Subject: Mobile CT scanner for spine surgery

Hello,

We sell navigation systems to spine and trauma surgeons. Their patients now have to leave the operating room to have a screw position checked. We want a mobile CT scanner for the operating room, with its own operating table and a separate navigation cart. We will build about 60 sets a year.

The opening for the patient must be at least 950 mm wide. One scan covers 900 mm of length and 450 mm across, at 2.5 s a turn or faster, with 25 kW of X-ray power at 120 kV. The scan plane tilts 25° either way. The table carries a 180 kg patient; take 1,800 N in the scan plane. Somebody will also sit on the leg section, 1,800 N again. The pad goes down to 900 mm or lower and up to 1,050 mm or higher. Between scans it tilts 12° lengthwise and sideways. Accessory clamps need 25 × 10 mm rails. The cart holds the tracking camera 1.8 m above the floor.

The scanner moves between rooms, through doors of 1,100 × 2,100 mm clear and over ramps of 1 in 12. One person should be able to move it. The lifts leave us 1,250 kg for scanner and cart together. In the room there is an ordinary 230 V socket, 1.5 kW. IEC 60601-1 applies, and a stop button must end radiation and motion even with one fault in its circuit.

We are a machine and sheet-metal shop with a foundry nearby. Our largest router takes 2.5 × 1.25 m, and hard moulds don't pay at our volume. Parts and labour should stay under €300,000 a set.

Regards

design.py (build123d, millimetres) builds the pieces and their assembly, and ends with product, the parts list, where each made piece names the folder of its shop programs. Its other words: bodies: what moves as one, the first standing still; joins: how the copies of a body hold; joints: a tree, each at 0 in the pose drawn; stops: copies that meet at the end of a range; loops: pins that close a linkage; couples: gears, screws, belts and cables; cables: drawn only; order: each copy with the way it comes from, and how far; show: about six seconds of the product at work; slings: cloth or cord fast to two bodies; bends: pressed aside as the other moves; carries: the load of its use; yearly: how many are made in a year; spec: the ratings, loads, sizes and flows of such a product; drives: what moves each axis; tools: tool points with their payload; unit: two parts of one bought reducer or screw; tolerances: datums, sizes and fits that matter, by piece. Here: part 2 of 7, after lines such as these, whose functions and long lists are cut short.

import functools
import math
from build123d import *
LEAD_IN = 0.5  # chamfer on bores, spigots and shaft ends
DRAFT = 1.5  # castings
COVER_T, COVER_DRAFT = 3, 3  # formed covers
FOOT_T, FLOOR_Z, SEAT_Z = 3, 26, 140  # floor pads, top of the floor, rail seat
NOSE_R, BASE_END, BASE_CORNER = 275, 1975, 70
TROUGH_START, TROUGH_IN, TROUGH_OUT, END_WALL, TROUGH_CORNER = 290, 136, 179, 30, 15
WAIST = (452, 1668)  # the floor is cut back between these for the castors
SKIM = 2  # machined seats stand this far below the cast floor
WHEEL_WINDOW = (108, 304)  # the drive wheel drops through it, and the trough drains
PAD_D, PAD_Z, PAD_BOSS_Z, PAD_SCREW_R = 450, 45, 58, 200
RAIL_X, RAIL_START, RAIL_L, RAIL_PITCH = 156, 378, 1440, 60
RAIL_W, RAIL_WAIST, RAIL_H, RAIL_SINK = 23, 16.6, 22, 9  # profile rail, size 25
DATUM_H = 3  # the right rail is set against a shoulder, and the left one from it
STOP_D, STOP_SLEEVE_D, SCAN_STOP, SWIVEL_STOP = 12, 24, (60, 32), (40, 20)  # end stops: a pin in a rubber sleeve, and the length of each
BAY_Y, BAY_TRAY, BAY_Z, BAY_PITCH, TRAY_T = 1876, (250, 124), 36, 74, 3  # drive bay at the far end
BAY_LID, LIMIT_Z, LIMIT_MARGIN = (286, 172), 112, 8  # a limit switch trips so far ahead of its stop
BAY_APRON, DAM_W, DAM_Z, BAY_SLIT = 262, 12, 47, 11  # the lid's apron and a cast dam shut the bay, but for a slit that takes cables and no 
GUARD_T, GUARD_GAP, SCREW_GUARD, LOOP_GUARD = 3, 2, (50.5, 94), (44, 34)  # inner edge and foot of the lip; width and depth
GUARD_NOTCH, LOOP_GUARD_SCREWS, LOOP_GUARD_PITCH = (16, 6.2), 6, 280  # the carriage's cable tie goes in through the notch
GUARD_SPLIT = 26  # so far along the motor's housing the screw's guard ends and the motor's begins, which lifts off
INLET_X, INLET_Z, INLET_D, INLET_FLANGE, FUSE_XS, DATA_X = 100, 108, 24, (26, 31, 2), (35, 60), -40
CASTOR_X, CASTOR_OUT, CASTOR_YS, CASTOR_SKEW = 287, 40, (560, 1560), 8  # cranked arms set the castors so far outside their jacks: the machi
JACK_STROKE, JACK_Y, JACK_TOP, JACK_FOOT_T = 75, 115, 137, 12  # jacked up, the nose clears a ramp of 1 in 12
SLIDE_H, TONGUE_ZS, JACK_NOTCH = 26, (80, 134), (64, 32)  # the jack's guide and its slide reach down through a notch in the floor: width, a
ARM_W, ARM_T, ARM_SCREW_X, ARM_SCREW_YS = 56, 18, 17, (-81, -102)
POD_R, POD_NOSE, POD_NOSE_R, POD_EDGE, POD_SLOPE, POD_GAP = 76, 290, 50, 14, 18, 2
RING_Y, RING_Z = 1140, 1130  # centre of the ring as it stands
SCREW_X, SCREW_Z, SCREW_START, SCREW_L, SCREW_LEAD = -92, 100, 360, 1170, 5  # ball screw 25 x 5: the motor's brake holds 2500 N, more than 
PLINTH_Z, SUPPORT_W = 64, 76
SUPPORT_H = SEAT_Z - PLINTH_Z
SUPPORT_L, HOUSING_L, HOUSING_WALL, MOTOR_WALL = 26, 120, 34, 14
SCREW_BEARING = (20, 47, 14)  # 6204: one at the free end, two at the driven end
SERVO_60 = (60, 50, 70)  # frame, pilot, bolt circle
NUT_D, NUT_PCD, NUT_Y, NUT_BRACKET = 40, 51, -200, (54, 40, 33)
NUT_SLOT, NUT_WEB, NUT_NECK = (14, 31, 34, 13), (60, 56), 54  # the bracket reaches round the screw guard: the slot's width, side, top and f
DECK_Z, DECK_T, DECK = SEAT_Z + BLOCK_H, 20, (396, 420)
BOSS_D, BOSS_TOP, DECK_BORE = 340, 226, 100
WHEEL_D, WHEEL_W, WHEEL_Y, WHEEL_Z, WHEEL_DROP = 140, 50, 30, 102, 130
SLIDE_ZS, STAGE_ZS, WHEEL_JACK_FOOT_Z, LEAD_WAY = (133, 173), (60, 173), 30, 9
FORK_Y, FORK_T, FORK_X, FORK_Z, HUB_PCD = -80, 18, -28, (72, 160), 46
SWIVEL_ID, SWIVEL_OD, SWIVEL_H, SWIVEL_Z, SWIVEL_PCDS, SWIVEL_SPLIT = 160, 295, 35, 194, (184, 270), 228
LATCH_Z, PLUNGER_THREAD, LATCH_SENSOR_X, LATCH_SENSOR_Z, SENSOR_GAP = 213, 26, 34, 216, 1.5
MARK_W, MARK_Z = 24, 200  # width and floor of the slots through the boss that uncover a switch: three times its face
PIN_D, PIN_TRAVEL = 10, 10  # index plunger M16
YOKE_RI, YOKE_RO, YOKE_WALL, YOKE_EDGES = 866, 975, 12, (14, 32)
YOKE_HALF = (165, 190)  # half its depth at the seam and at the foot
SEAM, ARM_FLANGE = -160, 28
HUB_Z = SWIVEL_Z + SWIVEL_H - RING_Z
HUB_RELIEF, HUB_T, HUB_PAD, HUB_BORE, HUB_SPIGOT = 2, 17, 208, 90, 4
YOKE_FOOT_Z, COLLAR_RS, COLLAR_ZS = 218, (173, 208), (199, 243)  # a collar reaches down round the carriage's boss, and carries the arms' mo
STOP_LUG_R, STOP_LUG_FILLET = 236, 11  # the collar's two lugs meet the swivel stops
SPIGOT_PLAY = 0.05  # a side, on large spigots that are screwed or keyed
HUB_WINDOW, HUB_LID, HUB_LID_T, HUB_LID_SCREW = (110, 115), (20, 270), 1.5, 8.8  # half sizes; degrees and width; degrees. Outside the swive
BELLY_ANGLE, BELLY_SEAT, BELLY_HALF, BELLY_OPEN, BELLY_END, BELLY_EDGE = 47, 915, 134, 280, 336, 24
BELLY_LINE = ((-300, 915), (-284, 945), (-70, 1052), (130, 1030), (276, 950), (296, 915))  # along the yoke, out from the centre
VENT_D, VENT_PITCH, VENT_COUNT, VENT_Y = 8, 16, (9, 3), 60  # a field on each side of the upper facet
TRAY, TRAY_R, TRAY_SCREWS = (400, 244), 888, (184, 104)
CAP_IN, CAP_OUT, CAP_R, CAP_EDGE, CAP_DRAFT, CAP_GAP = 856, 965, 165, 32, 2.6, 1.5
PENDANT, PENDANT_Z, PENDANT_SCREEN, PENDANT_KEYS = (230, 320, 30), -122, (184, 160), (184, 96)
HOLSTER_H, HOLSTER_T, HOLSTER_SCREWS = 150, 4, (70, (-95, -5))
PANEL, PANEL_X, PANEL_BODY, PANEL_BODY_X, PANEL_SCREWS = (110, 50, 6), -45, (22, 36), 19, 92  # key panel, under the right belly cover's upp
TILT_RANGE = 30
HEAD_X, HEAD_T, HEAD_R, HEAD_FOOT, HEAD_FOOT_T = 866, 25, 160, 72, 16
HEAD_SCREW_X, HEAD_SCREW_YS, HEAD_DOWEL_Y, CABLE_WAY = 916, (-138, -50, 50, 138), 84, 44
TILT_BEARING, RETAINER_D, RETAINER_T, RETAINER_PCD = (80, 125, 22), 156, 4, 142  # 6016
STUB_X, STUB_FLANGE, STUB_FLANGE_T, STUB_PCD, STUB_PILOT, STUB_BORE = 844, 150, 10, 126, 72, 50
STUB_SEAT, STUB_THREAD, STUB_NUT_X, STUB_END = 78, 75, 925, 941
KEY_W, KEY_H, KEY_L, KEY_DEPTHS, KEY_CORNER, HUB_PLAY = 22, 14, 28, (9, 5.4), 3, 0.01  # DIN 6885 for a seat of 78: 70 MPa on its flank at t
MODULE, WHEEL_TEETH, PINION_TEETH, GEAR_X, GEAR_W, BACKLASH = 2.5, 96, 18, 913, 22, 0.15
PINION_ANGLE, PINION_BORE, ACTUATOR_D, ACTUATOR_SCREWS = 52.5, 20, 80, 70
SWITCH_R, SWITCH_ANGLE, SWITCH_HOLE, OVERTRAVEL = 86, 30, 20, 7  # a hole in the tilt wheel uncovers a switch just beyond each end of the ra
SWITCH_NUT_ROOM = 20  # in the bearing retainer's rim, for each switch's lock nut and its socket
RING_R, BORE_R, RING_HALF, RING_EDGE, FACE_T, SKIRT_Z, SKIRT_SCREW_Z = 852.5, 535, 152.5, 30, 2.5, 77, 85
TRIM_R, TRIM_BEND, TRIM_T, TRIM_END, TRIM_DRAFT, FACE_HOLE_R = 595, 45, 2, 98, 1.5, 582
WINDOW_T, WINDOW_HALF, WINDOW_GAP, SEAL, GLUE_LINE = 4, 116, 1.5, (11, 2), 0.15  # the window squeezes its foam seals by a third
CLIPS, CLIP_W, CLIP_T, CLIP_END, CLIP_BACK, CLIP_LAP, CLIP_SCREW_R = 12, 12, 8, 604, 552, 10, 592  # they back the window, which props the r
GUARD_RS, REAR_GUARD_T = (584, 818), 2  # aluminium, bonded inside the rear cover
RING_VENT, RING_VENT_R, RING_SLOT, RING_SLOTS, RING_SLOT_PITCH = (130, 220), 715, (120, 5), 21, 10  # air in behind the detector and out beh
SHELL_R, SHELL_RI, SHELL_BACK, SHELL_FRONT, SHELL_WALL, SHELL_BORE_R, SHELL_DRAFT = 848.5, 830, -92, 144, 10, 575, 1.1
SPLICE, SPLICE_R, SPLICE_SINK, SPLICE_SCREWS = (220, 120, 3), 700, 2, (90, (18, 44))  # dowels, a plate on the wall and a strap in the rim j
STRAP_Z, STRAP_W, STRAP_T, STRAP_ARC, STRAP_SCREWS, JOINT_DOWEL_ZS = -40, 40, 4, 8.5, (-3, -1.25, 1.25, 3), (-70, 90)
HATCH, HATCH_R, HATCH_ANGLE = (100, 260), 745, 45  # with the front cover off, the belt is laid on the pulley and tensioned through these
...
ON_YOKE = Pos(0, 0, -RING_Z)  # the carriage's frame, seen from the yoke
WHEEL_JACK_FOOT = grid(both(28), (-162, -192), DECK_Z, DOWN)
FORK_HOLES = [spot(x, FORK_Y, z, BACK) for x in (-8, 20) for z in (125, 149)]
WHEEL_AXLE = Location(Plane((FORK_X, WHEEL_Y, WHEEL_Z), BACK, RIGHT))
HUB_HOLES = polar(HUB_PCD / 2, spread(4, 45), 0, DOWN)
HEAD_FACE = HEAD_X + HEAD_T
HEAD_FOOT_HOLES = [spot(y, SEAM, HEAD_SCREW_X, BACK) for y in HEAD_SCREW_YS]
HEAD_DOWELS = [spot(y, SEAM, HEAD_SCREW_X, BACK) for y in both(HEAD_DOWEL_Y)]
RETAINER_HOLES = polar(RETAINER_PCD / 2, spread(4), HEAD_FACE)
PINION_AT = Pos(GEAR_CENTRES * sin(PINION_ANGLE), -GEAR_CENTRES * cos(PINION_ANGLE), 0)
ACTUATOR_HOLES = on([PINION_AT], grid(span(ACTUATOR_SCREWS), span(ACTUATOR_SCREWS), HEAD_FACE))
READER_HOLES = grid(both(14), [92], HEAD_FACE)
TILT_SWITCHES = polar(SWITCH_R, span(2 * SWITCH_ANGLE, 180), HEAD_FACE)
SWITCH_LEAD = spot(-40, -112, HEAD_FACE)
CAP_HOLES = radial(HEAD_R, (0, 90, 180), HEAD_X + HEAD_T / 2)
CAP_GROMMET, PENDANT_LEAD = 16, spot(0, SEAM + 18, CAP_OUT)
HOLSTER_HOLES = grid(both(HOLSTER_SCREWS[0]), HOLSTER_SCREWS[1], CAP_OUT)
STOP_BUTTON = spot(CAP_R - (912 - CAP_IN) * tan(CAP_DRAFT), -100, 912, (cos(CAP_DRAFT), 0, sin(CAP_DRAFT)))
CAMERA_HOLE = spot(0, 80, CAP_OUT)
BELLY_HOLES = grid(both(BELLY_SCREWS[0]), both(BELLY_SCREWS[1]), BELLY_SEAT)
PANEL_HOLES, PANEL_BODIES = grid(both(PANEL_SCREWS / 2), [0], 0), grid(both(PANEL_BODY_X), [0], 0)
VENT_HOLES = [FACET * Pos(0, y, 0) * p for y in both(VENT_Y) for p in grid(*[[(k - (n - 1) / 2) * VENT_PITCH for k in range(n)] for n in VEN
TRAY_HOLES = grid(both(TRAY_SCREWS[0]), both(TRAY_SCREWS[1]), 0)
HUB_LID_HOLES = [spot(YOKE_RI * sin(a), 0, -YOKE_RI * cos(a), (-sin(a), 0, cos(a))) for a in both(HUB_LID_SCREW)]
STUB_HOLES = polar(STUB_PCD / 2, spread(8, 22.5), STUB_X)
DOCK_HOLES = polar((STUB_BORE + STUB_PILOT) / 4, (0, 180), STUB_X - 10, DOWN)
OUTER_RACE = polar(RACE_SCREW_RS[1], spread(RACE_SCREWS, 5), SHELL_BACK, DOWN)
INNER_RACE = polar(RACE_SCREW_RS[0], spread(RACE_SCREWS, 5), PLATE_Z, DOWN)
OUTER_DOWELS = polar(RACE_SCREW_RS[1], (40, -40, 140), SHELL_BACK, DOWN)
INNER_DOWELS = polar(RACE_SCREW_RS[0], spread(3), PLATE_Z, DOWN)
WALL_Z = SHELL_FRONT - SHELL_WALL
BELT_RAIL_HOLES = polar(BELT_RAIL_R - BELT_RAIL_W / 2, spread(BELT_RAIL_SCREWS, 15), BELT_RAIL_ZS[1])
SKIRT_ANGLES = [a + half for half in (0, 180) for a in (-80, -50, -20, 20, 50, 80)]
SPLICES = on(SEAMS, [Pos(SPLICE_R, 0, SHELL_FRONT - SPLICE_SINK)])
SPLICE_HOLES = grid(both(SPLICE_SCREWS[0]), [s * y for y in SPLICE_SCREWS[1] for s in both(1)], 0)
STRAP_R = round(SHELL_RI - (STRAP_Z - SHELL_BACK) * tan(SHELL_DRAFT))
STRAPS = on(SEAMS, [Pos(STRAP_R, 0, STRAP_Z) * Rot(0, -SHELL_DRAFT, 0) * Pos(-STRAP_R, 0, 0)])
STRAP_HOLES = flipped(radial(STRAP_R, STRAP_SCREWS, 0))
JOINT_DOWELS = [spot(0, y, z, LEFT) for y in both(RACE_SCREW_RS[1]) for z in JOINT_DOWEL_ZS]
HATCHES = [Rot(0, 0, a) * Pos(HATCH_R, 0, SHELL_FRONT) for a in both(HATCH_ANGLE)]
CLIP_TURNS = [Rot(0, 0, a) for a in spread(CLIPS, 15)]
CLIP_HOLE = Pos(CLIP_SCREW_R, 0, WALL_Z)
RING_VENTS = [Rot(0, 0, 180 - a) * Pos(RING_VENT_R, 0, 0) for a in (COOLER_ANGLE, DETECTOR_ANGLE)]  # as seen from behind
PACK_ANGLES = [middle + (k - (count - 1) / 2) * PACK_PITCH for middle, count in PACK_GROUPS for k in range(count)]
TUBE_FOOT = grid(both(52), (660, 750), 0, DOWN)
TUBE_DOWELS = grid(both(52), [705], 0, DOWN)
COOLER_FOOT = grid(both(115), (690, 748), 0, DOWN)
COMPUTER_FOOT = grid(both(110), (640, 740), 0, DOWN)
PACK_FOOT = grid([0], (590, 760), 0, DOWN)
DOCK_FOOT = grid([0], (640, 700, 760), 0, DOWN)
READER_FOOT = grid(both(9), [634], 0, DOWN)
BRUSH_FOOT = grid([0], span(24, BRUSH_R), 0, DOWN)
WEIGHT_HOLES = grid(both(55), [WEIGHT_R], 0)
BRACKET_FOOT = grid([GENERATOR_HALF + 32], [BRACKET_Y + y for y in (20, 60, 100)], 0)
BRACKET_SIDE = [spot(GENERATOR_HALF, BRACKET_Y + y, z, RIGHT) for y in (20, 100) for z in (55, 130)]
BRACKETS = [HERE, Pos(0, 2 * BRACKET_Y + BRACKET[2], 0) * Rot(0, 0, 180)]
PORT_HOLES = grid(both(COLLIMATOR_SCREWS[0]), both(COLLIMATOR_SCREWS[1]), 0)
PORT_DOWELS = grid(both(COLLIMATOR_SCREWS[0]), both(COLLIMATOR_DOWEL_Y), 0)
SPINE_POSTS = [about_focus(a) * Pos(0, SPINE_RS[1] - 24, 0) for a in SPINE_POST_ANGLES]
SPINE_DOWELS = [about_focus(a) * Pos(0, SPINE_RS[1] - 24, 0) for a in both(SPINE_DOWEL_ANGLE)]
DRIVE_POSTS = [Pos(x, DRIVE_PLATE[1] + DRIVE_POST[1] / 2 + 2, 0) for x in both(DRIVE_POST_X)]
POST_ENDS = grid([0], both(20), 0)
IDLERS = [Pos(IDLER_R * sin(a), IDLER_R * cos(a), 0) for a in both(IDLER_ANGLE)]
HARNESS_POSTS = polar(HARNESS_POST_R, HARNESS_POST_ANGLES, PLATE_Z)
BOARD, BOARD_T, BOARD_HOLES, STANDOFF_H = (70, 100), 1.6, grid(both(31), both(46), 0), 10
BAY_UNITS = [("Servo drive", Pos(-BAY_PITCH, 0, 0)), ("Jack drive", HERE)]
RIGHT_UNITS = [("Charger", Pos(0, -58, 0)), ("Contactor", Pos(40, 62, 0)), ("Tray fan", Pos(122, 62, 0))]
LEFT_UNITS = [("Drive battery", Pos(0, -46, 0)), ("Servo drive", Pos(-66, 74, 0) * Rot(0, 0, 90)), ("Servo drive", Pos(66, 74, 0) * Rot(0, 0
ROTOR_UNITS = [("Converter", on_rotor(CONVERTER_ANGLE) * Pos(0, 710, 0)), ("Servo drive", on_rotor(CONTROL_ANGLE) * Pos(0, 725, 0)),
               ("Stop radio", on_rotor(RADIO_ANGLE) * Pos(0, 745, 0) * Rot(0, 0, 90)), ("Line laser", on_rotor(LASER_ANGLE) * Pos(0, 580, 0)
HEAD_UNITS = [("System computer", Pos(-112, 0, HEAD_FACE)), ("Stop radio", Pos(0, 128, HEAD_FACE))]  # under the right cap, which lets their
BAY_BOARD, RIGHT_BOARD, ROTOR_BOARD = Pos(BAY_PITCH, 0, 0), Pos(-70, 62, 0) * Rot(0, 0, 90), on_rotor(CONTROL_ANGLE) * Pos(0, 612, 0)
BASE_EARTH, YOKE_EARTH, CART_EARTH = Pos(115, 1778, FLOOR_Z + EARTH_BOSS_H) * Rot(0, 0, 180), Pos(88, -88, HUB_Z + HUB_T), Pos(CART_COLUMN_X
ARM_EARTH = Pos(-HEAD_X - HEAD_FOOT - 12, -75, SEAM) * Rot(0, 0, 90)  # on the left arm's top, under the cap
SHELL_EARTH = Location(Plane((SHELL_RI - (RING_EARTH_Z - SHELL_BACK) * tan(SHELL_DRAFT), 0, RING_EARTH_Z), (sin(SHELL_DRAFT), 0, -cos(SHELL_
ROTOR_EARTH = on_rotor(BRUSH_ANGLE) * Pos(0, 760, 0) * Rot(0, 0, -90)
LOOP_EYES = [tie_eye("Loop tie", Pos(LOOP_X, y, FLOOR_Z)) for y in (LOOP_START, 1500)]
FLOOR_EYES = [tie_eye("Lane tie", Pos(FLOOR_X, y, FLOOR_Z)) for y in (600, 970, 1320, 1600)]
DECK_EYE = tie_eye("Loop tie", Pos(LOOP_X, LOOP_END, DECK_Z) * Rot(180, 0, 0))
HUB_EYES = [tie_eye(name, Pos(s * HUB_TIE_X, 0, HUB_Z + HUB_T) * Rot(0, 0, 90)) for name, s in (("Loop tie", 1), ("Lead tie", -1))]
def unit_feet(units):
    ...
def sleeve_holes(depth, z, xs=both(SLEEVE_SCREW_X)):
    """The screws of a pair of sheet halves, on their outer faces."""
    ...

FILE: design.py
CART_COLUMN_HOLES = [p for z in (CART_DECK + CART_END_T / 2, CART_COLUMN_TOP - CART_END_T / 2) for p in sleeve_holes(CART_COLUMN[1], z, CART_SCREW_XS)]


# Base
def drafted(plan, z0, z1, angle=DRAFT):
    """A plan raised from z0 to z1 with its sides leaning in."""
    return extrude(Plane.XY.offset(z0) * plan, z1 - z0, taper=angle, mode=Mode.PRIVATE)


def plinths():
    """Plans of the cast steps under the ball screw's two ends."""
    ends = ((TROUGH_START + 10, SCREW_START + 6), (SCREW_START + SCREW_L - 8, SCREW_START + SCREW_L + HOUSING_L + 6))
    return [((-TROUGH_IN - 10, SCREW_X + SUPPORT_W / 2 + 3), ys) for ys in ends]


def base_casting(stock=0):
    with BuildSketch() as floor:
        Circle(NOSE_R)
        with Locations((0, BASE_END / 2)):
            Rectangle(2 * NOSE_R, BASE_END)
        fillet(floor.vertices().group_by(Axis.Y)[-1], BASE_CORNER)
        with Locations(*[(s * (TROUGH_OUT + 2 + 100), sum(WAIST) / 2) for s in both(1)]):
            RectangleRounded(200, WAIST[1] - WAIST[0], 20, mode=CUT)
    with BuildSketch() as walls:
        with Locations((0, (TROUGH_START + BASE_END - 2) / 2)):
            RectangleRounded(2 * TROUGH_OUT, BASE_END - 2 - TROUGH_START, 30)
    with BuildSketch() as room:
        with Locations((0, (TROUGH_START + BASE_END - 2) / 2)):
            RectangleRounded(2 * TROUGH_IN, BASE_END - 2 - TROUGH_START - 2 * END_WALL + 6, TROUGH_CORNER)
    with BuildPart() as base:
        add(drafted(floor.sketch, FOOT_T, FLOOR_Z, 4))
        add(drafted(walls.sketch, FLOOR_Z - 1, SEAT_Z + stock))
        extrude(Plane.XY.offset(SEAT_Z) * room.sketch, FLOOR_Z - SEAT_Z, taper=DRAFT, mode=CUT)
        fillet([e for e in base.edges() if abs(e.center().Z - FLOOR_Z) < 0.01 and abs(e.center().X) < TROUGH_IN and TROUGH_START + 10 < e.center().Y < BASE_END - 10], 4)
        if stock:
            extrude(Plane.XY.offset(SEAT_Z) * room.sketch, stock, taper=-DRAFT, mode=CUT)
        for xs, ys in plinths():
            with BuildSketch() as plan:
                with Locations((sum(xs) / 2, sum(ys) / 2)):
                    RectangleRounded(xs[1] - xs[0], ys[1] - ys[0], 8)
            add(drafted(plan.sketch, FLOOR_Z - 1, PLINTH_Z + SKIM))
        with Locations(*raised(on([BAY], BAY_HOLES), FLOOR_Z - 1 - BAY_Z)):
            Cone(11, 9, BAY_Z - FLOOR_Z + 1, align=LOW)
        with Locations(BASE_EARTH):
            Cone(10, 8, EARTH_BOSS_H + 1, align=HIGH)
        add(Pos(0, BAY_FRONT + TRAY_T / 2) * drafted(rounded(2 * TROUGH_IN + 20, DAM_W, 2), FLOOR_Z - 1, DAM_Z, 3))
    return base.part


def jack_seat():
    return both(38), (-JACK_Y - 104, -JACK_Y + 12)


def jack_notch():
    return span(JACK_NOTCH[0]), (-JACK_Y - JACK_NOTCH[1], -JACK_Y + 30)


def plinth_seats():
    xs = (SCREW_X - SUPPORT_W / 2 - 1, SCREW_X + SUPPORT_W / 2 + 16)
    return [(xs, (SCREW_START - SUPPORT_L - 12, SCREW_START + 18)), (xs, (SCREW_START + SCREW_L - 20, SCREW_START + SCREW_L + HOUSING_L + 18))]


WINDOW_PLAN = span(WHEEL_WINDOW[0]), span(WHEEL_WINDOW[1], RING_Y - 2)
DATUM_PLAN = (RAIL_X + RAIL_W / 2, TROUGH_OUT + 10), (RAIL_START + 10, RAIL_END - 10)


def make_base():
    with BuildPart() as base:
        add(base_casting(DATUM_H))
        with BuildSketch(Plane.XY.offset(SEAT_Z)) as seats:
            Rectangle(2 * NOSE_R, 2 * BASE_END)
            with Locations(tuple(sum(limits) / 2 for limits in DATUM_PLAN)):
                Rectangle(*[high - low for low, high in DATUM_PLAN], mode=CUT)
        extrude(seats.sketch, 2 * DATUM_H, mode=CUT)
        hole(PAD_D + 2, SKIM, [Pos(0, 0, FLOOR_Z)])
        for at in JACKS:
            box(*jack_seat(), (SEAT_LOW, FLOOR_Z + 1), 11, CUT, at)
            box(*jack_notch(), (0, FLOOR_Z + 1), 11, CUT, at)
        for plan in plinth_seats():
            box(*plan, (PLINTH_Z, PLINTH_Z + 2 * SKIM), 11, CUT)
        box(*WINDOW_PLAN, (0, FLOOR_Z + 1), 16, CUT)
        tapped(6, 16, RAIL_HOLES + BAY_LID_HOLES)
        drilled(STOP_D, SCAN_STOP[0] - SCAN_STOP[1] + 3, SCAN_STOPS)
        tapped(10, SEAT_LOW, PAD_HOLES, blind=False)
        tapped(10, SEAT_LOW, on(JACKS, JACK_FOOT), blind=False)
        tapped(8, 24, SUPPORT_HOLES)
        tapped(5, 11, on([LOOP_GUARD_AT], LOOP_GUARD_HOLES))
        tapped(5, 12, on([BAY], BAY_HOLES))
        tapped(5, 10, LOOP_EYES + FLOOR_EYES + [BASE_EARTH])
        tapped(8, TROUGH_OUT - TROUGH_IN, LIMIT_HOLES, blind=False, above=2)
        hole(14, TROUGH_OUT - TROUGH_IN + 4, JACK_LEADS, above=1)
        hole(INLET_D, END_WALL, [INLET, DATA_SOCKET])
        tapped(12, END_WALL, FUSE_HOLES, blind=False)
        tapped(3, 10, on([INLET, DATA_SOCKET], INLET_HOLES))
        hole(20, END_WALL + 2, [spot(60, TROUGH_START, 42, FRONT)])  # the column's lead
    return base.part


def make_floor_pad():
    with BuildPart() as pad:
        boss(80, FOOT_T)
    return pad.part


def bent_angle(width, depth, t, length, at):
    """A sheet with one square bend, its inside radius t: from the outer corner at the origin the legs run to -x and -y, and the length to +z."""
    with BuildSketch(Plane(at)) as section:
        with Locations((-300, -300)):
            RectangleRounded(600, 600, 2 * t)
            RectangleRounded(600 - 2 * t, 600 - 2 * t, t, mode=CUT)
        Rectangle(width, depth, align=(Align.MAX, Align.MAX), mode=KEEP)
    extrude(section.sketch, length, dir=Plane(at).z_dir)


def make_bay_lid():
    """A closed lid that lies on three walls, with an apron down to the cable slit."""
    with BuildPart() as lid:
        box(span(BAY_LID[0]), (BAY_FRONT + 2 * TRAY_T, BAY_FRONT + BAY_LID[1]), (0, TRAY_T))
        fillet(lid.edges().filter_by(Axis.Z).group_by(Axis.Y)[-1], 12)
        bent_angle(30, SEAT_Z + TRAY_T - DAM_Z - BAY_SLIT, TRAY_T, BAY_APRON, Location(Plane((BAY_APRON / 2, BAY_FRONT, TRAY_T), FRONT, LEFT)))
        cleared(6, TRAY_T, raised(BAY_LID_HOLES, TRAY_T - SEAT_Z))
    return lid.part


def drive_guard(y0, y1):
    """A roof with a lip, which lies on the left wall and the bearing blocks."""
    with BuildPart() as guard:
        bent_angle(BAY_LID[0] / 2 - SCREW_GUARD[0], SEAT_Z + GUARD_T - SCREW_GUARD[1], GUARD_T, y1 - y0, Location(Plane((-SCREW_GUARD[0], y1, SEAT_Z + GUARD_T), RIGHT, FRONT)))
        cleared(8, GUARD_T, raised([p for p in SUPPORT_HOLES if y0 < p.position.Y < y1], SUPPORT_H + GUARD_T))
    return guard.part


def make_screw_guard():
    return drive_guard(GUARD_YS[0], SCREW_START + SCREW_L + GUARD_SPLIT)


def make_motor_guard():
    """Over the coupling and the motor: two screws free it."""
    return drive_guard(SCREW_START + SCREW_L + GUARD_SPLIT + 1, GUARD_YS[1])


def make_loop_guard():
    """It roofs the rolling loop of cables, and is screwed to the right wall."""
    with BuildPart() as guard:
        bent_angle(*LOOP_GUARD, GUARD_T, GUARD_YS[1] - GUARD_YS[0] - TROUGH_CORNER, Location(Plane((0, GUARD_YS[1], 0), RIGHT, FRONT)))
        box((-2 * LOOP_GUARD[0], -GUARD_NOTCH[1]), span(GUARD_NOTCH[0], RING_Y + LOOP_END), (-GUARD_T, 0), 2, CUT)
        cleared(5, GUARD_T, raised(LOOP_GUARD_HOLES, GUARD_T))
    return guard.part

def tray(size, screws, units, boards):
    """A plate for electric units; its underside is z = 0."""
    with BuildPart() as plate:
        box(span(size[0]), span(size[1]), (0, TRAY_T), 8)
        cleared(5, TRAY_T, raised(screws, TRAY_T))
        cleared(4, TRAY_T, unit_feet(units))
        if boards:
            tapped(3, TRAY_T, raised(on(boards, BOARD_HOLES), TRAY_T), blind=False)
    return plate.part


def make_bay_tray():
    return tray(BAY_TRAY, BAY_HOLES, BAY_UNITS, [BAY_BOARD])


def make_charger_tray():
    return tray(TRAY, TRAY_HOLES, RIGHT_UNITS, [RIGHT_BOARD])


def make_battery_tray():
    return tray(TRAY, TRAY_HOLES, LEFT_UNITS, [])


def make_interlock_board():
    with BuildPart() as board:
        box(span(BOARD[0]), span(BOARD[1]), (0, BOARD_T))
        hole(3.2, BOARD_T, raised(BOARD_HOLES, BOARD_T))
    return board.part


def make_castor_arm():
    """A cranked plate; those under the left hoods are turned over."""
    (x, y), r = ARM_STEM, ARM_W / 2
    with BuildPart() as arm:
        prism([(-r, 1 - JACK_Y), (r, 1 - JACK_Y), (x + r, y - r), (x + r, y + r), (x - r, y + r), (-r, -ARM_W)], ARM_T, Pos(0, 0, ARM_Z), 10)
        cleared(8, ARM_T, raised(ARM_HOLES, ARM_T))
        tapped(16, ARM_T, [spot(x, y, ARM_Z + ARM_T)], blind=False)
    return arm.part


def pod_body(inset, side, low):
    """The hood over a castor and its jack, less inset all round; x points outward times side."""
    lean = (FLOOR_Z + POD_GAP - low) * tan(COVER_DRAFT)
    with BuildSketch() as plan:
        Polygon((-130, -POD_NOSE - POD_NOSE_R), (20, -POD_NOSE - POD_NOSE_R), (POD_R + 4, 0), (POD_R - 6, POD_R + 2), (-130, POD_R + 2), align=None)
        offset(amount=lean - inset, kind=Kind.INTERSECTION)
        corners = plan.vertices().sort_by(Axis.X)[2:].sort_by(Axis.Y)
        for corner, r in zip(corners, (POD_NOSE_R, 130, POD_NOSE_R)):
            fillet(plan.vertices().sort_by_distance(corner)[0], r + lean - inset)
    with BuildPart() as pod:
        add(drafted(plan.sketch, low, JACK_TOP + COVER_T - inset, COVER_DRAFT))
        box(both(200), (-300, 100), (-inset, 200), mode=CUT, at=Pos(0, -JACK_Y - 75, JACK_TOP + COVER_T) * Rot(POD_SLOPE, 0, 0))
        fillet([e for e in pod.edges() if e.bounding_box().min.Z > low + 30 and e.center().X > -110], POD_EDGE - inset)
        if side < 0:
            mirror(about=Plane.YZ, mode=Mode.REPLACE)
    return pod.part


def castor_hood(side):
    with BuildPart() as hood:
        add(pod_body(0, side, FLOOR_Z + POD_GAP))
        add(pod_body(COVER_T, side, FLOOR_Z - 10), mode=CUT)
        box((side * (TROUGH_OUT + 1 - CASTOR_X), side * 200), both(400), (0, 200), mode=KEEP)
        cleared(5, COVER_T, raised(on([SKEWS[side < 0]], JACK_HEAD), COVER_T))
    return hood.part


def make_right_hood():
    return castor_hood(1)


def make_left_hood():
    return castor_hood(-1)


# Scan travel
def support_block(length, r=0):
    box(span(SUPPORT_W), (SCREW_Z - PLINTH_Z - SUPPORT_H, SCREW_Z - PLINTH_Z), (0, length), r)


def make_screw_support():
    with BuildPart() as block:
        support_block(SUPPORT_L, 3)
        seat(SCREW_BEARING[1], SCREW_BEARING[2] + 2, [spot(0, 0, 0, DOWN)])  # 6204, free to slide
        hole(36, SUPPORT_L, [spot(0, 0, 0, DOWN)])
        cleared(8, SUPPORT_H, raised(SUPPORT_FOOT, SUPPORT_H))
    return block.part


def make_motor_housing():
    with BuildPart() as block:
        support_block(HOUSING_L)
        box(span(5, SUPPORT_W / 2), span(4, SCREW_Z - SEAT_Z), (0, HOUSING_L), mode=CUT)  # clears the guard's bend
        box(both(22), (HOUSING_WALL, HOUSING_L - MOTOR_WALL), (-26, 50), 7, CUT, Rot(90, 0, 0))  # room for the lock nut and coupling
        seat(SCREW_BEARING[1], 2 * SCREW_BEARING[2], [spot(0, 0, 0, DOWN)])  # two 6204
        hole(40, HOUSING_WALL + 8, [spot(0, 0, 0, DOWN)])
        seat(SERVO_60[1], 4, [spot(0, 0, HOUSING_L)])
        hole(40, MOTOR_WALL + 8, [spot(0, 0, HOUSING_L)])
        tapped(4, 8, HOUSING_LID)
        tapped(5, 10, raised(SERVO_HOLES, HOUSING_L))
        cleared(8, SUPPORT_H, raised(HOUSING_FOOT, SUPPORT_H))
    return block.part


def make_bearing_lid():
    with BuildPart() as lid:
        box(both(28), both(28), (-RETAINER_T, 0), 6)
        hole(41, RETAINER_T, [HERE])
        cleared(4, RETAINER_T, raised(HOUSING_LID, RETAINER_T))
    return lid.part


def make_nut_bracket():
    (slot, side, top, foot), (web, web_top), outer, deck = NUT_SLOT, NUT_WEB, NUT_BRACKET[0] / 2, SCREW_Z - DECK_Z
    with BuildPart() as bracket:
        with BuildSketch() as outline:
            Polygon((outer, NUT_BRACKET[2]), (-web, NUT_BRACKET[2]), (-web, 6 - web_top), (-NUT_NECK, -web_top), (-NUT_NECK, deck), (outer, deck),
                    (outer, -top - slot), (-side - slot, -top - slot), (-side - slot, foot), (-side, foot), (-side, -top), (outer, -top), align=None)
            for corner in ((-side - slot, -top - slot), (-side - slot, foot), (-side, foot), (-side, -top), (-NUT_NECK, -web_top)):
                fillet(outline.vertices().sort_by_distance((*corner, 0))[0], 6.5)
        extrude(outline.sketch, NUT_BRACKET[1], dir=DOWN)
        seat(NUT_D, NUT_BRACKET[1], [HERE])
        tapped(6, 16, NUT_HOLES)
        tapped(8, 18, NUT_TOP)
    return bracket.part


def make_carriage():
    with BuildPart() as deck:
        box(span(DECK[0]), span(DECK[1]), (DECK_Z, DECK_TOP), 16)
        boss(BOSS_D, BOSS_TOP - DECK_TOP, [Pos(0, 0, DECK_TOP)])
        seat(SWIVEL_OD + 3 * SPIGOT_PLAY, BOSS_TOP - SWIVEL_Z, [Pos(0, 0, BOSS_TOP)])
        hole(SWIVEL_SPLIT + 6, 2, [Pos(0, 0, SWIVEL_Z)])
        hole(DECK_BORE, DECK_T, [Pos(0, 0, DECK_TOP)])
        tapped(10, SWIVEL_Z - DECK_Z, SWIVEL_OUTER, blind=False)
        cleared(8, DECK_T, raised(on(BLOCKS, BLOCK_TOP) + seen_from(CARRIAGE, on([NUT_FRAME], NUT_TOP)), DECK_T), sunk=9)
        hole(STOP_D, DECK_T, STOP_HOLES)
        tapped(8, 14, WHEEL_JACK_FOOT)
        tapped(5, 10, [DECK_EYE])
        drilled(PIN_D + 0.1, PIN_TRAVEL + 2, on(LATCH_TURNS, radial(BOSS_D / 2, [90], LATCH_Z)))
        for at in LATCH_MARKS:
            box(span(MARK_W), (SWIVEL_OD / 2 - 20, BOSS_D / 2), (MARK_Z, BOSS_TOP), mode=CUT, at=at)
    return deck.part


def make_wheel_bracket():
    with BuildPart() as bracket:
        prism([(FORK_X - FORK_T, FORK_Y), (32, FORK_Y), (32, FORK_Y + FORK_T), (FORK_X, FORK_Y + FORK_T), (FORK_X, WHEEL_Y + 36), (FORK_X - FORK_T, WHEEL_Y + 36)], FORK_Z[1] - FORK_Z[0], Pos(0, 0, FORK_Z[0]))
        fillet(bracket.edges().filter_by(Axis.Z).sort_by_distance((FORK_X, FORK_Y + FORK_T, WHEEL_Z))[0], 11)
        cleared(8, FORK_T + 4, raised(FORK_HOLES, FORK_T + 4))
        cleared(8, FORK_T, raised(on([WHEEL_AXLE], HUB_HOLES), FORK_T), sunk=8.5)
        hole(20.2, FORK_T, [WHEEL_AXLE])  # the hub's pilot, with its socket
        hole(LEAD_WAY, 36, [spot(FORK_X - FORK_T / 2, WHEEL_Y + 36, WHEEL_Z, BACK)])  # the lead leaves rearward, within the bracket's width
    return bracket.part


# Yoke
@functools.cache
def yoke_sweep(inset):
    """The U of the yoke, less inset all round: it deepens toward the foot and leans in from its parting at y = 0."""
    sections = []
    for a in range(2, 179, 11):
        half = YOKE_HALF[0] + (YOKE_HALF[1] - YOKE_HALF[0]) * (1 + cos((a - 90) * 90 / 41)) / 2 - inset
        inner, outer, lean = YOKE_RI + inset, YOKE_RO - inset, half * tan(1.2)
        with BuildSketch(Plane((0, 0, 0), (cos(a), 0, -sin(a)), (-sin(a), 0, -cos(a)))) as section:
            Polygon((inner, 0), (inner + lean, -half), (outer - lean, -half), (outer, 0), (outer - lean, half), (inner + lean, half), align=None)
            for end, r in zip((slice(2, 4), slice(0, 2)), YOKE_EDGES[::-1]):
                corners = section.vertices().filter_by(lambda v: abs(abs(v.Y) - half) < 0.01 and min(abs(v.X - inner - lean), abs(v.X - outer + lean)) < 0.01).sort_by(Axis.X)
                fillet(corners[end], max(r - inset, 6))
        sections.append(section.sketch.face().outer_wire())
    return Solid.make_loft(sections)


@functools.cache
def yoke_core():
    """The hollow of both arms, with the openings over the hub and behind the belly covers."""
    floor = HUB_Z + HUB_T
    with BuildPart() as core:
        add(yoke_sweep(YOKE_WALL))
        box(both(1000), both(200), (floor, SEAM - ARM_FLANGE), mode=KEEP)
        box(both(HUB_WINDOW[0] - 15), both(200), (-1000, 0), mode=CUT)
        box(both(HUB_WINDOW[0]), both(HUB_WINDOW[1]), (floor, floor + 130), 30)
        for at in BELLY:
            for s in both(1):
                box((s * BELLY_OPEN, s * (BELLY_END + 14)), both(200), (BELLY_SEAT - 20, 1000), mode=CUT, at=at)
            box(both(BELLY_OPEN), both(BELLY_HALF + 3), (BELLY_SEAT - 25, 1040), at=at)
            box(both(BELLY_END + 4), both(BELLY_HALF + 3), (BELLY_SEAT, 1040), at=at)
            boss(26, 60, raised(on([at], TRAY_HOLES), TRAY_R - 60), CUT)
    return core.part


def collar_plan():
    """Round, with a flat for the latch and two lugs for the swivel stops."""
    x, y = STOP_LUG_R * sin(STOP_LUG_ANGLE), STOP_LUG_R * cos(STOP_LUG_ANGLE)
    with BuildSketch() as plan:
        Circle(COLLAR_RS[1])
        Polygon((0, 0), (x, y), (-x, y), align=None)
        fillet([v for v in plan.vertices() if v.Y > 0 and abs(math.hypot(v.X, v.Y) - COLLAR_RS[1]) < 0.01], STOP_LUG_FILLET)
        split(bisect_by=Plane.XZ.offset(-LATCH_FACE))
    return plan.sketch


def collar(low):
    with BuildPart() as body:
        extrude(Plane.XY.offset(low - RING_Z) * collar_plan(), COLLAR_ZS[1] - low, dir=UP)
        for side in SIDES:  # its top falls away outside the yoke's walls, as draft
            box(both(300), (0, 60), (0, 30), mode=CUT, at=side * Pos(0, YOKE_HALF[1] - 10, COLLAR_ZS[1] - RING_Z) * Rot(-10, 0, 0))
    return body.part


def make_yoke():
    spigot, foot, relief = SWIVEL_ID / 2 - SPIGOT_PLAY, COLLAR_ZS[0] - RING_Z, HUB_Z + HUB_RELIEF
    with BuildPart() as yoke:
        add(yoke_sweep(0))
        box(both(1000), both(200), (YOKE_FOOT_Z - RING_Z, SEAM), mode=KEEP)
        add(yoke_core(), mode=CUT)
        add(collar(COLLAR_ZS[0]))
        turned([(0, foot), (COLLAR_RS[0], foot), (COLLAR_RS[0], relief), (HUB_PAD / 2, relief), (HUB_PAD / 2, HUB_Z), (spigot, HUB_Z),
                (spigot, HUB_Z - HUB_SPIGOT + LEAD_IN), (spigot - LEAD_IN, HUB_Z - HUB_SPIGOT), (0, HUB_Z - HUB_SPIGOT)], mode=CUT)
        hole(HUB_BORE, HUB_T + HUB_SPIGOT, [Pos(0, 0, HUB_Z + HUB_T)])
        cleared(10, HUB_T, raised(SWIVEL_INNER, HUB_Z + HUB_T))
        tapped(16, PLUNGER_THREAD + 4, [ON_YOKE * LATCH_PIN], blind=False)
        tapped(8, PLUNGER_THREAD + 4, on([ON_YOKE], LATCH_SENSORS), blind=False)
        tapped(5, 10, HUB_EYES + [YOKE_EARTH, ARM_EARTH])
        arms = on(SIDES, [PIVOT])
        tapped(10, ARM_FLANGE + 1, on(arms, HEAD_FOOT_HOLES), blind=False)
        drilled(8, 16, on(arms, HEAD_DOWELS))
        hole(CABLE_WAY, ARM_FLANGE + 1, on(arms, [spot(0, SEAM, HEAD_SCREW_X - 6, BACK)]))
        tapped(5, 12, on(BELLY, BELLY_HOLES + raised(TRAY_HOLES, TRAY_R)))
        tapped(4, YOKE_WALL + 1, HUB_LID_HOLES, blind=False, above=1)
        hole(10, YOKE_HALF[1] - HUB_WINDOW[1] + 1, [LATCH_LEAD])
    return yoke.part


def make_hub_lid():
    with BuildPart() as lid:
        ring(2 * (YOKE_RI - HUB_LID_T), 2 * YOKE_RI, *span(HUB_LID[1]), Rot(90, 0, 0) * Rot(0, 0, -90 - HUB_LID[0] / 2), arc=HUB_LID[0])
        cleared(4, 1, HUB_LID_HOLES, above=2)
    return lid.part


def belly_body(inset, low):
    """The dark cover under each arm, less inset all round: x runs down the yoke and z outward."""
    (a, b), (c, d) = BELLY_LINE[:2], BELLY_LINE[:-3:-1]
    feet = [(p[0] + (q[0] - p[0]) * (-40) / (q[1] - p[1]), p[1] - 40) for p, q in ((a, b), (c, d))]
    with BuildSketch(Plane.XZ) as side:
        Polygon(feet[0], feet[1], *BELLY_LINE[-2:0:-1], align=None)
        if inset:
            offset(amount=-inset, kind=Kind.INTERSECTION)
        for corner, r in zip(BELLY_LINE[1:-1], (45, 130, 260, 45)):
            fillet(side.vertices().sort_by_distance((*corner, 0))[0], r - inset)
    with BuildPart() as belly:
        extrude(side.sketch, 200, both=True)
        half = BELLY_HALF - 1 - inset
        prism([(-half - 30 * tan(COVER_DRAFT), BELLY_SEAT - 30), (half + 30 * tan(COVER_DRAFT), BELLY_SEAT - 30), (half - 200 * tan(COVER_DRAFT), BELLY_SEAT + 200), (200 * tan(COVER_DRAFT) - half, BELLY_SEAT + 200)],
              800, Location(Plane.YZ.offset(-400)), mode=KEEP)
        fillet([e for e in belly.edges() if abs(e.center().Y) > 100 and e.center().Z > BELLY_SEAT - 25], BELLY_EDGE - inset)
        box(both(400), both(200), (low, 1100), mode=KEEP)
    return belly.part


def make_belly_cover():
    with BuildPart() as cover:
        add(belly_body(0, BELLY_SEAT))
        box(both(BELLY_END), both(BELLY_HALF), (BELLY_SEAT, BELLY_SEAT + COVER_T))
        add(belly_body(COVER_T, BELLY_SEAT - 10), mode=CUT)
        cleared(5, COVER_T, raised(BELLY_HOLES, COVER_T))
        hole(VENT_D, COVER_T + 1, VENT_HOLES, above=1)
    return cover.part


def make_panel_cover():
    """The right belly cover, with the holes for the key panel."""
    with BuildPart() as cover:
        add(make_belly_cover())
        hole(PANEL_BODY[0] + 0.3, COVER_T + 1, on([PANEL_AT], PANEL_BODIES), above=1)
        cleared(4, COVER_T + 1, on([PANEL_AT], PANEL_HOLES), above=1)
    return cover.part


def arch(r, drop):
    """A plan with a round top about the origin and straight sides."""
    with BuildSketch() as plan:
        Circle(r)
        Rectangle(2 * r, drop, align=(Align.CENTER, Align.MAX))
        split(bisect_by=Plane.XZ.offset(drop), keep=Keep.BOTTOM)
    return plan.sketch


def cap_body(inset, low):
    with BuildPart() as cap:
        add(drafted(arch(CAP_R - inset + (CAP_IN - low) * tan(CAP_DRAFT), 230 - inset), low, CAP_OUT - inset, CAP_DRAFT))
        fillet([e for e in cap.edges().group_by(Axis.Z)[-1] if e.center().Y > -200], CAP_EDGE - inset)
    return cap.part


def cap_shell():
    add(cap_body(0, CAP_IN))
    add(cap_body(COVER_T, CAP_IN - 10), mode=CUT)
    box(both(200), (SEAM + CAP_GAP, 200), (0, 1000), mode=KEEP)
    cleared(5, 2, CAP_HOLES, above=6)


def make_right_cap():
    with BuildPart() as cap:
        cap_shell()
        hole(22.3, COVER_T + 1, [STOP_BUTTON], above=1)
        hole(20.2, COVER_T, [CAMERA_HOLE])
    return cap.part


def make_left_cap():
    with BuildPart() as cap:
        cap_shell()
        cleared(4, COVER_T, HOLSTER_HOLES)
        hole(CAP_GROMMET, COVER_T, [PENDANT_LEAD])
    return cap.part


def make_holster():
    w, _, t = PENDANT
    low = PENDANT_Z - HOLSTER_T
    with BuildPart() as holster:
        box(span(w + 1 + 2 * HOLSTER_T), (low, low + HOLSTER_H), (0, t + 9 + HOLSTER_T), 6)
        fillet(holster.edges().group_by(Axis.Z)[-1], 3)
        box(span(w + 1), (PENDANT_Z, 200), (8, t + 9), mode=CUT)
        box(span(w - 30), (PENDANT_Z + 12, low + HOLSTER_H - 22), (10, 60), 12, CUT)  # the keys stay free
        box(span(90), (PENDANT_Z + 20, low + HOLSTER_H - 30), (0, 8), 12, CUT)
        box(span(24), (low, PENDANT_Z + 1), (10, 34), mode=CUT)
        hole(5, 6, flipped(raised(HOLSTER_HOLES, -CAP_OUT)))  # M4 heat-set inserts
    return holster.part


def pendant_panes():
    return [(PENDANT_SCREEN, PENDANT[1] - 16 - PENDANT_SCREEN[1] / 2, 18), (PENDANT_KEYS, 20 + PENDANT_KEYS[1] / 2, 4)]


def make_pendant_case():
    with BuildPart() as case:
        box(span(PENDANT[0]), (0, PENDANT[1]), (0, PENDANT[2]), 18)
        fillet(case.edges().group_by(Axis.Z)[-1], 5)
        for (w, h), y, depth in pendant_panes():
            box(span(w + 0.6), span(h + 0.6, y), (PENDANT[2] - depth, PENDANT[2]), 4, CUT)
            box(span(w - 16), span(h - 16, y), (3, PENDANT[2]), 4, CUT)
        hole(10, 180, [spot(0, 0, 14, FRONT)])
    return case.part


# Tilt joint
def pivot_plate():
    """What both pivot heads share: the plate, its foot, the bearing's seat and shoulder, and the holes for the cap and the yoke."""
    extrude(Plane.XY.offset(HEAD_X) * arch(HEAD_R, -SEAM), HEAD_T)
    box(both(HEAD_R - 8), (SEAM, SEAM + HEAD_FOOT_T), (HEAD_X, HEAD_X + HEAD_FOOT))
    box(span(CABLE_WAY), (SEAM, SEAM + HEAD_FOOT_T), (HEAD_FACE, HEAD_X + HEAD_FOOT), mode=CUT)
    seat(TILT_BEARING[1], TILT_BEARING[2], [Pos(0, 0, HEAD_FACE)])
    hole(TILT_BEARING[1] - 10, HEAD_T, [Pos(0, 0, HEAD_FACE)])
    tapped(5, 12, CAP_HOLES)
    cleared(10, HEAD_FOOT_T, raised(HEAD_FOOT_HOLES, HEAD_FOOT_T))
    hole(8, HEAD_FOOT_T, raised(HEAD_DOWELS, HEAD_FOOT_T))


def make_pivot_head():
    """On the left arm: its bearing locates the ring, beside the tilt drive."""
    with BuildPart() as head:
        pivot_plate()
        seat(ACTUATOR_D, HEAD_T, [PINION_AT * Pos(0, 0, HEAD_FACE)])
        tapped(6, HEAD_T, RETAINER_HOLES + ACTUATOR_HOLES, blind=False)
        tapped(8, HEAD_T, TILT_SWITCHES, blind=False)
        hole(14, HEAD_T, [SWITCH_LEAD])
    return head.part


def make_floating_head():
    """On the right arm: its bearing has no retainer, and bears on the shoulder alone, so that the ring ties the arms against their spread."""
    with BuildPart() as head:
        pivot_plate()
        tapped(4, 10, READER_HOLES)
        cleared(4, HEAD_T, raised(unit_feet(HEAD_UNITS), HEAD_T))
    return head.part


def make_bearing_retainer():
    with BuildPart() as plate:
        with BuildSketch(Plane.XY.offset(HEAD_FACE)):
            Circle(RETAINER_D / 2 + 1)
            Circle(TILT_BEARING[1] / 2 - 5, mode=CUT)
            with Locations(*raised(TILT_SWITCHES, -HEAD_FACE)):
                Circle(SWITCH_NUT_ROOM / 2, mode=CUT)
        extrude(amount=RETAINER_T)
        cleared(6, RETAINER_T, raised(RETAINER_HOLES, RETAINER_T))
    return plate.part


KEY_Z = (HEAD_FACE + STUB_NUT_X) / 2


def key_slot(width, length, radii, z, mode):
    with BuildSketch(Plane((radii[0], 0, z), UP, RIGHT)) as slot:
        RectangleRounded(length, width, KEY_CORNER)
    extrude(slot.sketch, radii[1] - radii[0], mode=mode)


def make_stub_shaft():
    c, top, shoulder = LEAD_IN, STUB_X + STUB_FLANGE_T, HEAD_FACE - TILT_BEARING[2]
    bore, pilot, flange, journal, hub, thread = STUB_BORE / 2, STUB_PILOT / 2 - SPIGOT_PLAY, STUB_FLANGE / 2, TILT_BEARING[0] / 2 + 0.006, STUB_SEAT / 2 - HUB_PLAY, STUB_THREAD / 2
    with BuildPart() as stub:
        turned([(bore + c, STUB_X - 10), (pilot - c, STUB_X - 10), (pilot, STUB_X - 10 + c), (pilot, STUB_X), (flange, STUB_X), (flange, top - c), (flange - c, top), (journal + 5, top), (journal + 5, shoulder),
                (journal, shoulder), (journal, HEAD_FACE - 1 - c), (journal - c, HEAD_FACE - 1), (hub, HEAD_FACE - 1), (hub, STUB_NUT_X - 3 - c), (hub - c, STUB_NUT_X - 3),
                (thread - 1.5, STUB_NUT_X - 3), (thread - 1.5, STUB_NUT_X + 1), (thread, STUB_NUT_X + 1), (thread, STUB_END - 1.5), (thread - 1.5, STUB_END), (bore + 2, STUB_END), (bore, STUB_END - 2), (bore, STUB_X - 10 + c)])
        key_slot(KEY_W, KEY_L, (STUB_SEAT / 2 - KEY_DEPTHS[0], STUB_SEAT), KEY_Z - 2, CUT)  # DIN 6885
        cleared(8, STUB_FLANGE_T, raised(STUB_HOLES, STUB_FLANGE_T))
        tapped(3, 7, DOCK_HOLES)
    return stub.part


def tilt_wheel_blank():
    c, bore, tip = LEAD_IN, STUB_SEAT / 2, MODULE * (WHEEL_TEETH + 2) / 2
    return [(bore + c, HEAD_FACE), (47, HEAD_FACE), (47, HEAD_FACE + 1), (54, HEAD_FACE + 1), (54, GEAR_X), (tip, GEAR_X), (tip, GEAR_X + GEAR_W), (tip - 16, GEAR_X + GEAR_W), (tip - 26, STUB_NUT_X), (bore, STUB_NUT_X), (bore, HEAD_FACE + c)]


def make_tilt_wheel():
    with BuildPart() as wheel:
        extrude(Plane.XY.offset(HEAD_FACE) * gear_face(WHEEL_TEETH), GEAR_X + GEAR_W - HEAD_FACE)
        turned([(r + 1 if r > 120 else r, z) for r, z in tilt_wheel_blank()], mode=KEEP)
        box((0, STUB_SEAT / 2 + KEY_DEPTHS[1]), span(KEY_W), (HEAD_FACE, STUB_NUT_X), mode=CUT)
        hole(24, GEAR_W, polar(76, (-60, 0, 60), GEAR_X + GEAR_W))
        hole(SWITCH_HOLE, GEAR_W, polar(SWITCH_R, span(2 * (SWITCH_ANGLE + TILT_RANGE + OVERTRAVEL), 180), GEAR_X + GEAR_W))
    return wheel.part


def pinion_blank():
    c, bore, tip, z0, z1 = LEAD_IN, PINION_BORE / 2, MODULE * (PINION_TEETH + 2) / 2, GEAR_X - 1, GEAR_X + GEAR_W + 1
    return [(bore + c, z0), (tip, z0), (tip, z1), (bore, z1), (bore, z0 + c)]

def make_tilt_pinion():
    with BuildPart() as pinion:
        extrude(Plane.XY.offset(GEAR_X - 1) * gear_face(PINION_TEETH), GEAR_W + 2)
        seat(PINION_BORE, GEAR_W + 2, [spot(0, 0, GEAR_X - 1, DOWN)])
        box((0, PINION_BORE / 2 + 2.8), span(6), (GEAR_X - 1, GEAR_X + GEAR_W + 1), mode=CUT)
    return pinion.part


# Ring
def shell_casting(stock=0, arc=180):
    """Half of the ring's shell: the rim and the wall on the column's side. Made in halves to fit the router"""
    lean, back = tan(SHELL_DRAFT), SHELL_BACK - stock
    with BuildSketch(Plane.XZ.rotated((0, 0, -arc / 2))) as section:
        Polygon((SHELL_RI + stock * lean, back), (SHELL_R + back * lean, back), (SHELL_R, 0), (SHELL_R - SHELL_FRONT * lean, SHELL_FRONT), (SHELL_BORE_R + 1, SHELL_FRONT), (SHELL_BORE_R, WALL_Z),
                (RAIL_SEAT_RS[0] - 2, WALL_Z), (RAIL_SEAT_RS[0] + stock, BELT_RAIL_ZS[1] - stock), (RAIL_SEAT_RS[1] - stock, BELT_RAIL_ZS[1] - stock), (RAIL_SEAT_RS[1] + 2, WALL_Z),
                (SHELL_RI - (WALL_Z - SHELL_BACK) * lean, WALL_Z), align=None)
        fillet(section.vertices().sort_by_distance((SHELL_R, SHELL_FRONT, 0))[0], RING_EDGE - 4)
        fillet(section.vertices().sort_by_distance((SHELL_RI - 5, WALL_Z, 0))[0], 10)
    with BuildPart() as shell:
        revolve(section.sketch, Axis.Z, arc)
    return shell.part


def right_half(places):
    return [p for p in places if p.position.X > 0]


def make_shell_half():
    side = Location(Plane((0, 0, 0), DOWN, RIGHT))
    with BuildPart() as shell:
        add(shell_casting())
        hole(STUB_FLANGE + 2, 10, [side * Pos(0, 0, STUB_X + 10)])
        seat(STUB_PILOT, 24, [side * Pos(0, 0, STUB_X)])
        tapped(8, 22, on([side], STUB_HOLES), blind=False)
        tapped(8, 18, right_half(OUTER_RACE))
        drilled(8, 14, right_half(OUTER_DOWELS))
        cleared(6, SHELL_FRONT - BELT_RAIL_ZS[1], raised(right_half(BELT_RAIL_HOLES), SHELL_FRONT - BELT_RAIL_ZS[1]))
        for z in both(SKIRT_SCREW_Z):
            tapped(4, 12, right_half(radial(SHELL_R - SKIRT_SCREW_Z * tan(SHELL_DRAFT), SKIRT_ANGLES, z)), above=1)
        for at in SPLICES:
            box(span(SPLICE[0] + 2), span(SPLICE[1] + 2), (0, 2 * SPLICE_SINK), 11, CUT, at)
        for at in HATCHES:
            box(span(HATCH[0]), span(HATCH[1]), (-SHELL_WALL, 0), 30, CUT, at)
        tapped(10, SHELL_WALL, polar(math.hypot(*LOCK_AT), [LOCK_ANGLE], SHELL_FRONT), blind=False)
        tapped(6, SHELL_WALL, right_half(on(SPLICES, SPLICE_HOLES)), blind=False)
        tapped(6, 12.5, right_half(on(STRAPS, STRAP_HOLES)), above=1)
        drilled(8, 14, JOINT_DOWELS)
        tapped(5, 10, [SHELL_EARTH], above=1)
        cleared(5, SHELL_WALL, raised(right_half(on(CLIP_TURNS, [CLIP_HOLE])), SHELL_WALL))
    return shell.part


def make_splice_plate():
    with BuildPart() as plate:
        box(span(SPLICE[0]), span(SPLICE[1]), (0, SPLICE[2]), 10)
        cleared(6, SPLICE[2], raised(SPLICE_HOLES, SPLICE[2]))
    return plate.part


def make_rim_strap():
    with BuildPart() as strap:
        ring(2 * (STRAP_R - STRAP_T), 2 * STRAP_R, *span(STRAP_W), Rot(0, 0, -STRAP_ARC / 2), arc=STRAP_ARC)
        cleared(6, STRAP_T + 1, raised(STRAP_HOLES, STRAP_T), above=1)
    return strap.part


def belt_rail_section():
    (low, high), inner, lip = BELT_RAIL_ZS, BELT_RAIL_R - BELT_RAIL_W, BELT_Z - BELT_PLAY
    return [(inner, low), (BELT_RAIL_R + BELT_LIP, low), (BELT_RAIL_R + BELT_LIP, lip), (BELT_RAIL_R, lip), (BELT_RAIL_R, high), (inner, high)]


def make_belt_rail():
    with BuildPart() as rail:
        turned(belt_rail_section())
        tapped(6, 16, BELT_RAIL_HOLES)
    return rail.part


def face_body(inset, low):
    """The drum that a face cover wraps, less inset all round; its skirt has the shell's draft."""
    foot, top = [(RING_R - inset - (z - SKIRT_Z - 4) * tan(SHELL_DRAFT), z) for z in (low, RING_HALF - inset)]
    with BuildSketch(Plane.XZ) as section:
        Polygon((0, low), foot, top, (0, RING_HALF - inset), align=None)
        fillet(section.vertices().sort_by_distance((*top, 0))[0], RING_EDGE - inset)
    with BuildPart() as drum:
        revolve(section.sketch, Axis.Z)
    return drum.part


def make_face_cover():
    with BuildPart() as cover:
        add(face_body(0, SKIRT_Z))
        add(face_body(FACE_T, SKIRT_Z - 1), mode=CUT)
        hole(2 * FACE_HOLE_R, FACE_T, [Pos(0, 0, RING_HALF)])
        cleared(4, FACE_T + 1, radial(RING_R, SKIRT_ANGLES, SKIRT_SCREW_Z))
    return cover.part


def make_rear_cover():
    with BuildPart() as cover:
        add(make_face_cover())
        for at in RING_VENTS:
            box(span(RING_VENT[0]), span(RING_VENT[1]), (RING_HALF - FACE_T, RING_HALF), 12, CUT, at)
    return cover.part


def make_rear_guard():
    """It keeps a push of 250 N on the rear cover off the rotor, and its slots keep fingers out of the vents."""
    with BuildPart() as guard:
        with BuildSketch() as plan:
            Circle(GUARD_RS[1])
            Circle(GUARD_RS[0], mode=CUT)
            with Locations(*RING_VENTS), GridLocations(1, RING_SLOT_PITCH, 1, RING_SLOTS):
                SlotOverall(*RING_SLOT, mode=CUT)
        extrude(plan.sketch, REAR_GUARD_T)
    return guard.part


def flared_ring(inset, low, outer):
    """The mouth of the bore from low up, less inset on the bore and the face."""
    foot, top = [(BORE_R + inset + (z - TRIM_END) * tan(TRIM_DRAFT), z) for z in (low, RING_HALF + TRIM_T - inset)]
    with BuildSketch(Plane.XZ) as section:
        Polygon(foot, (outer, low), (outer, top[1]), top, align=None)
        fillet(section.vertices().sort_by_distance((*top, 0))[0], TRIM_BEND - inset)
    with BuildPart() as mouth:
        revolve(section.sketch, Axis.Z)
    return mouth.part


def make_bore_trim():
    with BuildPart() as trim:
        add(flared_ring(0, TRIM_END, TRIM_R))
        add(flared_ring(TRIM_T, TRIM_END - 1, TRIM_R + 1), mode=CUT)
    return trim.part


WINDOW_R = BORE_R + TRIM_T + WINDOW_GAP


def make_window_clip():
    """The window's end stands on its step, and its finger backs the window against a knock from the bore."""
    back = WINDOW_R + WINDOW_T + 0.3
    with BuildPart() as clip:
        box((CLIP_BACK - 5, CLIP_END), span(CLIP_W), (WALL_Z - CLIP_T, WALL_Z))
        box((CLIP_BACK - 5, CLIP_BACK), span(CLIP_W), (WINDOW_HALF, WALL_Z))
        box((WINDOW_R + 1, CLIP_BACK), span(CLIP_W), (WINDOW_HALF, WINDOW_HALF + 5))
        box((back, CLIP_BACK), span(CLIP_W), (WINDOW_HALF - CLIP_LAP, WINDOW_HALF))
        tapped(5, CLIP_T, [CLIP_HOLE], blind=False)
    return clip.part


def make_scan_window():
    """Frosted, but for a clear band that the laser shines through"""
    with BuildPart() as window:
        ring(2 * WINDOW_R, 2 * (WINDOW_R + WINDOW_T), *both(WINDOW_HALF))
    return window.part


def rotor_holes(angles, foot):
    return on([on_rotor(a) for a in angles], foot)


ROTOR_M8 = (rotor_holes([TUBE_ANGLE], TUBE_FOOT) + rotor_holes([COOLER_ANGLE], COOLER_FOOT) + rotor_holes([DETECTOR_ANGLE], flipped(on(DRIVE_POSTS, POST_ENDS))))
ROTOR_M6 = rotor_holes(PACK_ANGLES, PACK_FOOT) + rotor_holes([COMPUTER_ANGLE], COMPUTER_FOOT) + rotor_holes([DOCK_ANGLE], DOCK_FOOT) + rotor_holes([READER_ANGLE], READER_FOOT) + rotor_holes([BRUSH_ANGLE], BRUSH_FOOT) + flipped(HARNESS_POSTS)
SPINE_HOLES = rotor_holes([DETECTOR_ANGLE], flipped(SPINE_POSTS))
PLATE_DOWELS = rotor_holes([TUBE_ANGLE], TUBE_DOWELS), rotor_holes([DETECTOR_ANGLE], SPINE_DOWELS)
PLATE_WINDOWS = [(GENERATOR_ANGLE + a, 685, 124) for a in (-14, 0, 14)] + [(COOLER_ANGLE, 685, 190), (COMPUTER_ANGLE, 685, 112), (DETECTOR_ANGLE, 712, 112)]  # angle, radius, width


def make_rotor_plate():
    """Cut in one piece and drilled in a jig, as it is wider than the router"""
    with BuildPart() as plate:
        ring(2 * PLATE_RI, 2 * PLATE_R, PLATE_Z - PLATE_T, PLATE_Z)
        with BuildSketch(Plane.XY.offset(PLATE_Z)) as windows:
            for angle, r, width in PLATE_WINDOWS:
                with Locations(Rot(0, 0, angle) * Pos(r, 0)):
                    RectangleRounded(150, width, 30)
        extrude(windows.sketch, -PLATE_T, mode=CUT)
        hole(RACE_SCREW_HOLE, PLATE_T, raised(INNER_RACE, PLATE_T))
        cleared(8, PLATE_T, raised(ROTOR_M8 + SPINE_HOLES, PLATE_T))
        cleared(6, PLATE_T, raised(ROTOR_M6, PLATE_T))
        cleared(4, PLATE_T, raised(unit_feet(ROTOR_UNITS), PLATE_T))
        hole(8, PLATE_T, raised(INNER_DOWELS + PLATE_DOWELS[0], PLATE_T))
        hole(10, PLATE_T, PLATE_DOWELS[1])
        hole(KEY_HOLE, PLATE_T, rotor_holes([DETECTOR_ANGLE], IDLERS))
        tapped(8, PLATE_T, rotor_holes([GENERATOR_ANGLE], on(BRACKETS, BRACKET_FOOT)), blind=False)
        tapped(10, PLATE_T, rotor_holes(WEIGHT_ANGLES, WEIGHT_HOLES), blind=False)
        tapped(3, 8, on([ROTOR_BOARD], BOARD_HOLES))
        tapped(5, 10, [ROTOR_EARTH])
    return plate.part


def make_generator_bracket():
    foot, high, wide = BRACKET
    with BuildPart() as bracket:
        with BuildSketch(Plane.XZ.offset(-BRACKET_Y)) as section:
            with Locations((GENERATOR_HALF + 200, 200)):
                RectangleRounded(400, 400, BRACKET_T * 2.5)
                RectangleRounded(400 - 2 * BRACKET_T, 400 - 2 * BRACKET_T, BRACKET_T * 1.5, mode=CUT)
            with Locations((GENERATOR_HALF, 0)):
                Rectangle(foot, high, align=(Align.MIN, Align.MIN), mode=KEEP)
        extrude(section.sketch, -wide)
        cleared(8, BRACKET_T, raised(BRACKET_FOOT + BRACKET_SIDE, BRACKET_T))
    return bracket.part


def port_holes(depth, wanted=lambda p: True):
    """The screw and dowel holes of a layer of the collimator."""
    cleared(6, depth, raised([p for p in PORT_HOLES if wanted(p.position)], depth))
    hole(6, depth, raised([p for p in PORT_DOWELS if wanted(p.position)], depth))
